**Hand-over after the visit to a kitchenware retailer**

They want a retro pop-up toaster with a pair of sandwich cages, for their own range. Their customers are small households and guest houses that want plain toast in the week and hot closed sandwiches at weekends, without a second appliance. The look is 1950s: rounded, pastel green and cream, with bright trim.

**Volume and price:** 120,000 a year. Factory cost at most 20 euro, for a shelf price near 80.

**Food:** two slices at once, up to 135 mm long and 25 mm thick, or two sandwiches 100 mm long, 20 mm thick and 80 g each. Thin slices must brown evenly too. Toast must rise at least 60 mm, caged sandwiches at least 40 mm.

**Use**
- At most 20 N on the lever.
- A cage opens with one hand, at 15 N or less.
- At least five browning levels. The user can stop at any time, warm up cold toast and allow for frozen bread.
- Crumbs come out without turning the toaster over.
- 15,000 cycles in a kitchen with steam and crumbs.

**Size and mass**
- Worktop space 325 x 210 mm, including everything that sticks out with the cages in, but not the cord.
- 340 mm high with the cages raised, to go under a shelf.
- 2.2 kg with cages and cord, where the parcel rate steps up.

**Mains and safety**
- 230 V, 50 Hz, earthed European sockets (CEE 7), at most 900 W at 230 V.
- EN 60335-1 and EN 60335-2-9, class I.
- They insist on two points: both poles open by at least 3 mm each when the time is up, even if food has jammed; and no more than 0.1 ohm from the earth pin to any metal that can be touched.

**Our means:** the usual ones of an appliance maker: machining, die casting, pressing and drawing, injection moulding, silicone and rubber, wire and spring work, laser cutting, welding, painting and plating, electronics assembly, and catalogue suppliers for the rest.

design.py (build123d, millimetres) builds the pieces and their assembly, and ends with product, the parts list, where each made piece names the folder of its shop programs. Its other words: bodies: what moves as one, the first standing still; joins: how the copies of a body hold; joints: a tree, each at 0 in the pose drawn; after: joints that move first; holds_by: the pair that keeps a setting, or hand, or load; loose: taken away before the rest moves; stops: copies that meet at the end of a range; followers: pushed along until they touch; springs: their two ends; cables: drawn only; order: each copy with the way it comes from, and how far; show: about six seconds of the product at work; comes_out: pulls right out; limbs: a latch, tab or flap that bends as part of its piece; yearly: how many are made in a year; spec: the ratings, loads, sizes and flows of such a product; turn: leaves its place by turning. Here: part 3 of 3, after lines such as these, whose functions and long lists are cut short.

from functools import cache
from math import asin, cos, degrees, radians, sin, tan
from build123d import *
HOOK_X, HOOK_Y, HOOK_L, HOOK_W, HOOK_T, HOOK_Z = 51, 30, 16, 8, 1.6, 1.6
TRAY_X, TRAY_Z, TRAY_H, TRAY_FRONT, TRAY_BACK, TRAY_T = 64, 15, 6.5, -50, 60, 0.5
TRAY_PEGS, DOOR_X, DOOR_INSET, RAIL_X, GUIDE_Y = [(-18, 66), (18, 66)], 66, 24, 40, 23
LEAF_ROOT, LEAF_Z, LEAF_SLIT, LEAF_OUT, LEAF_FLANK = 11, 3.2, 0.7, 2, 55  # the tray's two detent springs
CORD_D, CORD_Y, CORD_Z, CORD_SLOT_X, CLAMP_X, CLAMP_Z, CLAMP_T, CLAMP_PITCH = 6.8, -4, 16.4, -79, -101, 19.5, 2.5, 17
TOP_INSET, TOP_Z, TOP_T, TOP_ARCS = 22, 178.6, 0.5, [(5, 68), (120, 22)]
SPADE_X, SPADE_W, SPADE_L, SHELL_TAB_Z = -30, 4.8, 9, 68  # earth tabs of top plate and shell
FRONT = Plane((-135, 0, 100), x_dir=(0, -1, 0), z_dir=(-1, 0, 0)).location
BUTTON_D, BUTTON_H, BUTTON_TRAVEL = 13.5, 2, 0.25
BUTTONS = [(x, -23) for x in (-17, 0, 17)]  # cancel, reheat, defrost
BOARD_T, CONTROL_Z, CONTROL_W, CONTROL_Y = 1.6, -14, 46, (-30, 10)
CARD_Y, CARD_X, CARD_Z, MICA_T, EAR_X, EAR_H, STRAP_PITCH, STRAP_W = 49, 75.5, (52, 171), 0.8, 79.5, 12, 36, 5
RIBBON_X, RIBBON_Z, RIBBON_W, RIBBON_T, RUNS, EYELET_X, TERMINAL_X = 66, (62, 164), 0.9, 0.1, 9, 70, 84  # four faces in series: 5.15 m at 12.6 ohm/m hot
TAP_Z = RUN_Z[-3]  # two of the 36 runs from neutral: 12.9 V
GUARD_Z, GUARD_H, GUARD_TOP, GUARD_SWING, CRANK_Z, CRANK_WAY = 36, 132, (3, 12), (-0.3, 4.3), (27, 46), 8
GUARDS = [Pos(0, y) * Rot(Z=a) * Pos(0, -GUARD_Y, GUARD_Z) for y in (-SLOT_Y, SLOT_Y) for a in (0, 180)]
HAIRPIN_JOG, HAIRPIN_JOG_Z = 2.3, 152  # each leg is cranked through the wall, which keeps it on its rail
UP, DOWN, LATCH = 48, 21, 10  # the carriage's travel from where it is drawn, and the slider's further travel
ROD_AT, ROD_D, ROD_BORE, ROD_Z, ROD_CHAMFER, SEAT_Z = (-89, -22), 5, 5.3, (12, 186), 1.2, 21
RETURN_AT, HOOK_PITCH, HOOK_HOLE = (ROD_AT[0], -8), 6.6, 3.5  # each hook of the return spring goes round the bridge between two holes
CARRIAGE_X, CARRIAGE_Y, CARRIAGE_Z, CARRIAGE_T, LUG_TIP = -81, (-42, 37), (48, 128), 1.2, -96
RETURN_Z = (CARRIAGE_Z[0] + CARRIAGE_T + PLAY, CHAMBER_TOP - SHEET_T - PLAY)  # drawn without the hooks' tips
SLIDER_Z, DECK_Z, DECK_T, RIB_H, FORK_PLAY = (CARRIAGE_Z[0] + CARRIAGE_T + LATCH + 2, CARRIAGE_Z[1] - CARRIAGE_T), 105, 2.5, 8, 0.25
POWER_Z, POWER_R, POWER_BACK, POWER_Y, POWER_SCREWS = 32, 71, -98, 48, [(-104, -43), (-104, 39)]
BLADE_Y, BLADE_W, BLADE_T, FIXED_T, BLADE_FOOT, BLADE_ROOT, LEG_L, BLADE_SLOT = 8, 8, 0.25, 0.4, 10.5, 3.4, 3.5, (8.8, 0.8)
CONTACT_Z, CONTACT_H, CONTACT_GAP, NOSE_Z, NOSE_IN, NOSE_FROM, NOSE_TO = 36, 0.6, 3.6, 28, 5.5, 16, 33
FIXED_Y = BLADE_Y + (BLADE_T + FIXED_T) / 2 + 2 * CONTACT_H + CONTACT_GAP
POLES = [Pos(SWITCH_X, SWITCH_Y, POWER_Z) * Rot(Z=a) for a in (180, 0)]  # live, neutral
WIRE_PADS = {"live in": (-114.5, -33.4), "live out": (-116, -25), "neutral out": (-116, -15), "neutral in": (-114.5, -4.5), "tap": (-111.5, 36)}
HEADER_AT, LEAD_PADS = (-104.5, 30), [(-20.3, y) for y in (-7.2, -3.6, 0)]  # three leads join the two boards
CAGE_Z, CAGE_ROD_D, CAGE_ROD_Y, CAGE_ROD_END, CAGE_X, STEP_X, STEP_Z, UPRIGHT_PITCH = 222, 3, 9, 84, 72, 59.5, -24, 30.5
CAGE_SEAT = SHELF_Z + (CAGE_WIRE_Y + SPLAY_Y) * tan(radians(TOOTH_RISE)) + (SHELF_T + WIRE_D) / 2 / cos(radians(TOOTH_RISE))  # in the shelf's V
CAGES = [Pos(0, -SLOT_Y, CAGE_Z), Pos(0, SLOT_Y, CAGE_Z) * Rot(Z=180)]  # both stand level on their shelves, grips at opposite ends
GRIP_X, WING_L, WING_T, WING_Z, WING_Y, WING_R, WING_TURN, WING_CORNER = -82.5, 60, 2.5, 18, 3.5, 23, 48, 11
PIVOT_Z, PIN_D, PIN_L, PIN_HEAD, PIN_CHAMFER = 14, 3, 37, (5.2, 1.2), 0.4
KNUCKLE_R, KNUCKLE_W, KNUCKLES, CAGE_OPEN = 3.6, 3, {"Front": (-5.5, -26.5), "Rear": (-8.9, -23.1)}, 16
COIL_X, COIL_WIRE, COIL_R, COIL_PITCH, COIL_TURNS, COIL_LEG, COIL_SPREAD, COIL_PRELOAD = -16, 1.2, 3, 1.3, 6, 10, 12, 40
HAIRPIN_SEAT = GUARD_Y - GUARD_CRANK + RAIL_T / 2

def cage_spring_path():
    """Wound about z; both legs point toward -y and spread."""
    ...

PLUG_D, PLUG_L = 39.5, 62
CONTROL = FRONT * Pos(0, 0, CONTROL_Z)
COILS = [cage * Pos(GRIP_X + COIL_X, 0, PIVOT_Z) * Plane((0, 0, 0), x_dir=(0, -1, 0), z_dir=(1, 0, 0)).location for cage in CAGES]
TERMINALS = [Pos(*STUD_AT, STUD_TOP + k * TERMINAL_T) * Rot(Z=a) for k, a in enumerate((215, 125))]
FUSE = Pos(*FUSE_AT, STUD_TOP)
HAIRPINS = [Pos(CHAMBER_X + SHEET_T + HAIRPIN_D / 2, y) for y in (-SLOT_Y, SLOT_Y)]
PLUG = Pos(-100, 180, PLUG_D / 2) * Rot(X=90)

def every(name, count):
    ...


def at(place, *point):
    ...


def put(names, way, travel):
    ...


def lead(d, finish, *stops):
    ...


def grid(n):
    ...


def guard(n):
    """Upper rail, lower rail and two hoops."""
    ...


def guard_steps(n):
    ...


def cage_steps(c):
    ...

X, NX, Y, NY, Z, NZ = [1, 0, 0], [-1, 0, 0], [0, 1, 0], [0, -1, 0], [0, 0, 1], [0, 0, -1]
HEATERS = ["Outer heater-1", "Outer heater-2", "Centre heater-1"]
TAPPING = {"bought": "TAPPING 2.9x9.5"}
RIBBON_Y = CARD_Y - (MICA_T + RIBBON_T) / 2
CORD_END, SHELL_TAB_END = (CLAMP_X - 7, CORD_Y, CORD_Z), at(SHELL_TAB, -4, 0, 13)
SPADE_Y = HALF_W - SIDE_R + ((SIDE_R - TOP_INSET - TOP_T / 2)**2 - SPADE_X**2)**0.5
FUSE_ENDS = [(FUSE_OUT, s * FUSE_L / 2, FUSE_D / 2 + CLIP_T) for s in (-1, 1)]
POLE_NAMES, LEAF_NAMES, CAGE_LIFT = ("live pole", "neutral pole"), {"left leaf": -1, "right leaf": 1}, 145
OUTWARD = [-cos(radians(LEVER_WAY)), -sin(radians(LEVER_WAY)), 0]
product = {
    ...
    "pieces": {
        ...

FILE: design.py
        "Earth tab": {"bought": "steel weld tab 6.3 x 0.8 for a push-on receptacle", "material": "steel", "finish": "nickel", "grams": 0.9},
        "Mains plug": {"bought": "cord set H05VV-F 3G0.75 with moulded earthed plug, 250 V 10 A", "material": "pvc", "finish": "white plastic", "grams": 140},
        "Earth stud": {"bought": "ISO7045 M4x8"},
        "Earth terminal": {"bought": "crimp ring terminal M4, 0.5-1.5 mm2", "material": "copper, tinned", "finish": "tin", "grams": 0.56},
        "Earth washer": {"bought": "DIN137 M4"},
        "Earth nut": {"bought": "ISO4032 M4"},
        "Case screw": {"bought": "ISO7045 M3x6"},
        "Control screw": TAPPING, "Clamp screw": TAPPING, "Chamber screw": TAPPING, "Board screw": TAPPING,
        "Foot pad": {"bought": "FOOT 10x3"},
    },

    "bodies": {
        "frame": ["Base-1"],
        "carriage": ["Carriage-1", *every("Bread shelf", 2), "Buffer spring-1", "Damper rod-1", "Damper clip-1"],
        "slider": ["Slider-1", *every("Slide bush", 2), "Keeper-1", "Lever arm-1", *every("Ball half", 2)],
        **{f"guard {n}": guard(n) for n in (1, 2, 3, 4)},
        "knob": ["Knob-1", "Potentiometer shaft-1"],
        "tray": ["Crumb tray-1", "Tray handle-1"],
        **{f"button {n}": [f"Button-{n}", f"Tact plunger-{n}"] for n in (1, 2, 3)},
        **{f"cage {c}": [*grid(2 * c), f"Rear grip-{c}", f"Cage spring-{c}"] for c in (1, 2)},
        **{f"jaw {c}": [*grid(2 * c - 1), f"Front grip-{c}", f"Cage pin-{c}"] for c in (1, 2)},
    },
    "joins": [
        *[[pad, "Base-1", "press"] for pad in every("Foot pad", 4)],  # squeezed in their pockets, and also stuck by their own adhesive
        ["Badge-1", "Band-1", "glue"], ["Ball half-1", "Ball half-2", "glue"], ["Lever arm-1", "Slider-1", "snap"],
        *[[part, "Shell-1", "weld"] for part in [*every("Shell lug", 4), "Earth tab-1"]],  # all welds are spot or cross-wire welds
        ["Control panel-1", "Shell-1", "stake"], ["Dial bezel-1", "Control panel-1", "stake"], ["Tray handle-1", "Crumb tray-1", "stake"], ["Slider-1", "Keeper-1", "stake"],
        ["Top plate-1", "Shell-1", "stake"],  # its prongs, like the reflectors' tabs, are bent over, not upset
        *[[part, "Control board-1", "solder"] for part in ["Potentiometer-1", *every("Tact switch", 3)]],
        *[[part, "Power board-1", "solder"] for part in ["Holding magnet-1", *every("Moving blade", 2), *every("Fixed blade", 2)]],
        *[[f"{kind} contact-{n}", f"{kind} blade-{n}", "stake"] for kind in ("Moving", "Fixed") for n in (1, 2)],
        *[[heater, card, "stake"] for heater, card in zip(HEATERS, every("Mica card", 3))],
        *[[side, wall, "stake"] for side in every("Reflector", 2) for wall in every("End wall", 2)],
        *[[part, rail, "weld"] for n in (1, 2, 3, 4) for part in guard(n)[2:] for rail in guard(n)[:2]],
        *[[shelf, "Carriage-1", "weld"] for shelf in every("Bread shelf", 2)],
        *[[part, f"Cage rod-{n}", "weld"] for n in range(1, 5) for part in grid(n)[2:]],
        *[[part, f"Cage frame-{n}", "weld"] for n in range(1, 5) for part in grid(n)[3:]],
        *[[f"Rod cap-{n}", f"Cage rod-{n}", "press"] for n in range(1, 5)],
        *[[f"{half} grip-{c}", f"Cage rod-{2 * c - k}", "stake"] for c in (1, 2) for half, k in (("Front", 1), ("Rear", 0))],
        *[[f"Cage pin-{c}", f"Front grip-{c}", "press"] for c in (1, 2)],
        *[[sleeve, "Slider-1", "press"] for sleeve in every("Slide bush", 2)],
    ],

    "joints": [
        {"name": "lift", "type": "slide", "on": "frame", "moves": "carriage", "at": [*ROD_AT, DECK_Z], "axis": NZ, "range": [-UP, DOWN]},
        {"name": "latch", "type": "slide", "on": "carriage", "moves": "slider", "at": [*ROD_AT, DECK_Z], "axis": NZ, "range": [0, LATCH], "after": {"lift": DOWN}},
        *[{"name": f"guard {n}", "type": "hinge", "on": "frame", "moves": f"guard {n}", "at": at(place, 0, 0, 0), "axis": NX if n % 2 else X, "range": list(GUARD_SWING)}
          for n, place in enumerate(GUARDS, 1)],
        {"name": "browning", "type": "hinge", "on": "frame", "moves": "knob", "at": at(FRONT, 0, 0, 0), "axis": X, "range": [-150, 150],
         "holds_by": ["Potentiometer shaft-1", "Potentiometer-1"]},
        *[{"name": name, "type": "slide", "on": "frame", "moves": f"button {n}", "at": at(FRONT, *p), "axis": X, "range": [0, BUTTON_TRAVEL]}
          for n, name, p in zip((1, 2, 3), ("cancel", "reheat", "defrost"), BUTTONS)],
        {"name": "tray", "type": "slide", "on": "frame", "moves": "tray", "at": [0, 0, TRAY_Z], "axis": Y, "range": [0, 140], "comes_out": True},
        *[{"name": f"cage {c}", "type": "slide", "on": "carriage", "moves": f"cage {c}", "at": at(cage, 0, 0, CAGE_SEAT - CAGE_Z), "axis": Z, "range": [0, CAGE_LIFT], "loose": True}
          for c, cage in enumerate(CAGES, 1)],
        *[{"name": f"squeeze {c}", "type": "hinge", "on": f"cage {c}", "moves": f"jaw {c}", "at": at(cage, GRIP_X + COIL_X, 0, PIVOT_Z), "axis": way,
           "range": [0, CAGE_OPEN], "after": {f"cage {c}": CAGE_LIFT}} for c, cage, way in zip((1, 2), CAGES, (NX, X))],
    ],
    "stops": [
        {"joint": "lift", "at": -UP, "between": ["Bread shelf-1", "End wall-1"]}, {"joint": "lift", "at": DOWN, "between": ["Bread shelf-1", "End wall-1"]},
        {"joint": "latch", "at": 0, "between": ["Slider-1", "Carriage-1"]}, {"joint": "latch", "at": LATCH, "between": ["Keeper-1", "Holding magnet-1"]},
        *[{"joint": f"guard {n}", "at": a, "between": [guard(n)[0], "End wall-1"]} for n in (1, 2, 3, 4) for a in GUARD_SWING],
        *[{"joint": f"squeeze {c}", "at": a, "between": [f"Rear grip-{c}", f"Front grip-{c}"]} for c in (1, 2) for a in (0, CAGE_OPEN)],
    ],
    "limbs": [  # blades and leaves bend all along their length, not about a hinge at the root
        *[{"name": name + end, "of": f"{kind} blade-{n}", "box": [[-BLADE_W, -10, BLADE_ROOT], [BLADE_W, 5, 2 * CONTACT_Z]], "at": at(pole, 0, y, BLADE_ROOT), "axis": way,
           "range": [0, swing], "with": [f"{kind} contact-{n}"]}
          for kind, end, y, swing in (("Moving", "", BLADE_Y, 11), ("Fixed", " back", FIXED_Y, 4)) for n, name, pole, way in zip((1, 2), POLE_NAMES, POLES, (X, NX))],
        *[{"name": name, "of": "Crumb tray-1", "box": [[s * TRAY_X - 3, -GUIDE_Y - 2 * LEAF_OUT - 1, LEAF_Z - 0.1], [s * TRAY_X + 3, LEAF_ROOT, TRAY_H + 1]],
           "at": [s * TRAY_X, LEAF_ROOT, TRAY_Z], "axis": [0, 0, -s], "range": [0, 2.5]} for name, s in LEAF_NAMES.items()],
    ],
    "followers": [
        *[{"joint": name, "between": [name, "Slider-1"], "toward": -1} for name in POLE_NAMES],
        *[{"joint": name + " back", "between": [f"Fixed contact-{n}", f"Moving contact-{n}"], "toward": -1} for n, name in enumerate(POLE_NAMES, 1)],
        *[{"joint": name, "between": [name, "Base-1"], "toward": -1} for name in LEAF_NAMES],
        *[{"joint": f"guard {n}", "between": [guard(n)[3], f"Bread shelf-{(n + 1) // 2}", f"Cage frame-{k}"], "toward": 1} for n, k in zip((1, 2, 3, 4), (1, 2, 4, 3))],
    ],
    "springs": [
        {"copy": "Return spring-1", "from": ["carriage", [*RETURN_AT, RETURN_Z[0]]], "to": ["frame", [*RETURN_AT, RETURN_Z[1]]]},
        *[{"copy": f"Guard spring-{k}", "from": [f"guard {2 * k - 1}", at(place, -HAIRPIN_JOG, -HAIRPIN_SEAT, GUARD_Z + GUARD_H)],
           "to": [f"guard {2 * k}", at(place, -HAIRPIN_JOG, HAIRPIN_SEAT, GUARD_Z + GUARD_H)]}
          for k, place in enumerate(HAIRPINS, 1)],
        {"copy": "Buffer spring-1", "from": ["carriage", [*ROD_AT, CARRIAGE_Z[0] + CARRIAGE_T]], "to": ["slider", [*ROD_AT, DECK_Z]]},
        *[{"copy": f"Cage spring-{c}", "from": [f"jaw {c}", at(coil, cage_spring_path() @ 0)], "to": [f"cage {c}", at(coil, cage_spring_path() @ 1)]} for c, coil in enumerate(COILS, 1)],
    ],
    "cables": [  # drawn without their slack, ties and push-on receptacles, and the 1.5 m cord shorter
        lead(CORD_D, "white plastic", (CORD_END, X), ((CLAMP_X + 10, CORD_Y, CORD_Z), X), ((-70, CORD_Y, 6.4), X), ((-HOOK_X - 5, -HOOK_Y, 6.6), NY),
             ((5, -58, 6.4), X), ((HOOK_X + 5, -HOOK_Y, 6.6), Y), ((HOOK_X + 5, HOOK_Y, 6.6), Y), ((0, 52, 6.4), NX), ((-HOOK_X - 5, HOOK_Y + 6, 6.6), [-1, -1, 0]),
             ((-100, 14, 3.5), NX), ((-124, 42, 3.5), Y), ((-112, 82, 6), [0.4, 1, 0.3]), (at(PLUG, 0, 0, PLUG_L), Y)),
        lead(2.2, "brown plastic", (CORD_END, NX), ((-114, -20, 23), NY), ((*WIRE_PADS["live in"], POWER_Z - BOARD_T), Z)),
        lead(2.2, "blue plastic", (CORD_END, NX), ((*WIRE_PADS["neutral in"], POWER_Z - BOARD_T), Z)),
        lead(2.2, "green plastic", (CORD_END, NX), ((-114, 4, 21), Y), ((-104, 11, 26), X), (at(TERMINALS[0], 11, 0, 1.65), [1, 0.5, 0])),  # earth
        lead(2.2, "green silicone", (at(TERMINALS[1], 11, 0, 1.65), [-0.6, 0.8, 0]), ((-95, 48, 40), [0, 0.5, 1]), ((-86, 61, 72), [0.7, 0.5, 1]), ((-48, 73, 96), X),
             (SHELL_TAB_END, NZ)),  # earths the shell
        lead(2.2, "green silicone", (SHELL_TAB_END, Z), ((SPADE_X, SPADE_Y, TOP_Z - SPADE_L), Z)),  # and the top plate
        lead(2.2, "white silicone", ((*WIRE_PADS["live out"], POWER_Z), Z), ((-115.5, -39, 46), [0.2, -1, 0.2]), ((-104, -48, 50), [1, -0.1, 0.4]), ((-TERMINAL_X, -RIBBON_Y, RIBBON_Z[0]), X)),
        lead(2.2, "white silicone", ((TERMINAL_X, -RIBBON_Y, RIBBON_Z[1]), X), ((92, -25, RIBBON_Z[1]), Y), ((TERMINAL_X, CARD_Y - RIBBON_Y, RIBBON_Z[1]), NX)),
        lead(2.2, "white silicone", ((TERMINAL_X, RIBBON_Y - CARD_Y, RIBBON_Z[0]), X), ((92, -14, 44), NZ), (at(FUSE, *FUSE_ENDS[0]), Y)),
        lead(2.2, "white silicone", (at(FUSE, *FUSE_ENDS[1]), Y), ((94, 38, 44), [0, 0.6, 1]), ((TERMINAL_X, RIBBON_Y, RIBBON_Z[0]), NX)),
        lead(2.2, "white silicone", ((*WIRE_PADS["neutral out"], POWER_Z), Z), ((-121, 5, 52), Y), ((-113, 41, 56), [1, 0.8, 0]), ((-93, 49, 80), Z),
             ((-93, 49, 148), Z), ((-TERMINAL_X, RIBBON_Y, RIBBON_Z[1]), X)),
        lead(1.6, "white silicone", ((*WIRE_PADS["tap"], POWER_Z), Z), ((-101, 44, 48), [1, 0.3, 0.6]), ((-89, 45, 80), Z), ((-89, 46, 125), Z), ((-TERMINAL_X, RIBBON_Y, TAP_Z), X)),
        *[lead(1, colour, ((HEADER_AT[0] + 2 * k, HEADER_AT[1], POWER_Z), Z), ((-115, 32 + 1.2 * k, 50), [-0.5, 0, 1]), ((-117.5, 30 + 1.2 * k, 84), Z), (at(CONTROL, *p, -BOARD_T), [-0.5, -1, 0]))
          for k, colour, p in zip((-1, 0, 1), ("yellow plastic", "red plastic", "black plastic"), LEAD_PADS)],
    ],
    "order": [
        put("Base-1", Z, 10), put("Mains plug-1", Y, 30), put("Cord clamp-1", Z, 40), put(every("Clamp screw", 2), Z, 40),
        *[guard_steps(n) for n in (1, 2, 3, 4)],
        {"group": "carriage", "steps": [put("Carriage-1", Z, 10), put(every("Bread shelf", 2), X, 20)]},
        {"group": "far wall", "steps": [put("End wall-2", Z, 10),  # the springs' tips go through their slots, then the eyes swing down to the wall
                                        {**put(every("Guard spring", 2), X, 25), "turn": {"at": at(HAIRPINS[0], -HAIRPIN_JOG / 2, 0, HAIRPIN_JOG_Z), "axis": NY, "angle": 90}},
                                        put(every("Spring rivet", 2), X, 15)]},
        {"group": "chamber", "steps": [
            put("Floor plate-1", Z, 10), put("End wall-1", Z, 10), put("Earth stud-1", NZ, 20), put("Earth terminal-1", Z, 12), put("Earth terminal-2", Z, 12),
            put("Earth washer-1", Z, 12), put("Earth nut-1", Z, 12), *[put(f"@guard {n}", X, 20) for n in (1, 2, 3, 4)],
            put([*every("Mica card", 3), *HEATERS], X, 20), put(every("Reflector", 2), X, 20), put("@far wall", X, 20),
            put("Thermal fuse-1", X, 25), put("Fuse rivet-1", Z, 15), put("@carriage", NX, 180),
            put(["Damper-1", "Damper rod-1"], NZ, 115), put("Damper clip-1", NX, 15), put("Return spring-1", NX, 25)]},
        put("@chamber", Z, 70), put(every("Chamber screw", 4), Z, 20),
        *[{"group": f"{kind} {n}", "steps": [put(f"{kind} blade-{n}", Z, 10), put(f"{kind} contact-{n}", way, 5)]}
          for kind, n, way in (("Moving", 1, NY), ("Moving", 2, Y), ("Fixed", 1, Y), ("Fixed", 2, NY))],
        {"group": "switch", "steps": [put("Switch housing-1", Z, 10), *[put(f"@{kind} {n}", X, 20) for kind in ("Fixed", "Moving") for n in (1, 2)]]},
        {"group": "power", "steps": [put("Power board-1", Z, 10), put("Holding magnet-1", Z, 10), put("@switch", Z, 15)]},
        put("@power", Z, 150), put(every("Board screw", 2), Z, 20),
        {"group": "slider", "steps": [put("Slider-1", Z, 10), put("Slide bush-1", NZ, 10), put("Slide bush-2", Z, 10), put("Keeper-1", NZ, 10), put("Buffer spring-1", NZ, 60)]},
        {"put": ["@slider"], "path": [[0, -6, 0], [-2, -6, 0], [0, -90, 0]]}, put("Guide rod-1", Z, 180),
        put("Trim ring-1", Z, 170), {"group": "band", "steps": [put("Band-1", Z, 10), put("Badge-1", NX, 10)]}, put("@band", Z, 170), put("Trim ring-2", Z, 140),
        {"group": "timer", "steps": [put("Control board-1", Z, 10), put(["Potentiometer-1", "Potentiometer shaft-1"], NX, 10),
                                     *[put([f"Tact switch-{n}", f"Tact plunger-{n}"], NX, 10) for n in (1, 2, 3)]]},
        {"group": "panel", "steps": [put("Control panel-1", Z, 10), put("Dial bezel-1", NX, 10), put(["Knob-1", *every("Button", 3)], X, 25)]},
        {"group": "shell", "steps": [put("Shell-1", Z, 10), put([*every("Shell lug", 4), "Earth tab-1"], NZ, 40), put("Top plate-1", Z, 20), put("@panel", NX, 25),
                                     put("@timer", X, 40), put(every("Control screw", 4), X, 20)]},
        put("@shell", Z, 140), put(every("Case screw", 4), NZ, 60),
        {"group": "lever", "steps": [put("Ball half-2", Z, 10), put("Lever arm-1", Z, 15), put("Ball half-1", Z, 15)]},
        put("@lever", OUTWARD, 35), put(every("Foot pad", 4), NZ, 10),
        {"group": "tray", "steps": [put("Tray handle-1", Z, 10), put("Crumb tray-1", Z, 15)]}, put("@tray", Y, 145),
        *cage_steps(1), *cage_steps(2),
    ],
    "show": [
        {"move": {"cage 1": CAGE_LIFT}, "seconds": 0.8}, {"move": {"squeeze 1": CAGE_OPEN}, "seconds": 0.5}, {"move": {"squeeze 1": 0}, "seconds": 0.4}, {"move": {"cage 1": 0}, "seconds": 0.7},
        {"move": {"browning": 75}, "seconds": 0.5}, {"move": {"lift": DOWN}, "seconds": 0.5}, {"move": {"latch": LATCH}, "seconds": 0.3}, {"light": True, "seconds": 1.2},
        {"light": False, "move": {"latch": 0}, "seconds": 0.2}, {"move": {"lift": -UP}, "seconds": 0.4}, {"move": {"lift": 0}, "seconds": 0.7},
    ],
    "spec": {"volts": 230, "watts": 810, "size": [290, None, 256], "grams": 2000,
             "hot": {**dict.fromkeys(HEATERS, 750), **dict.fromkeys(every("Mica card", 3), 400)}},
}
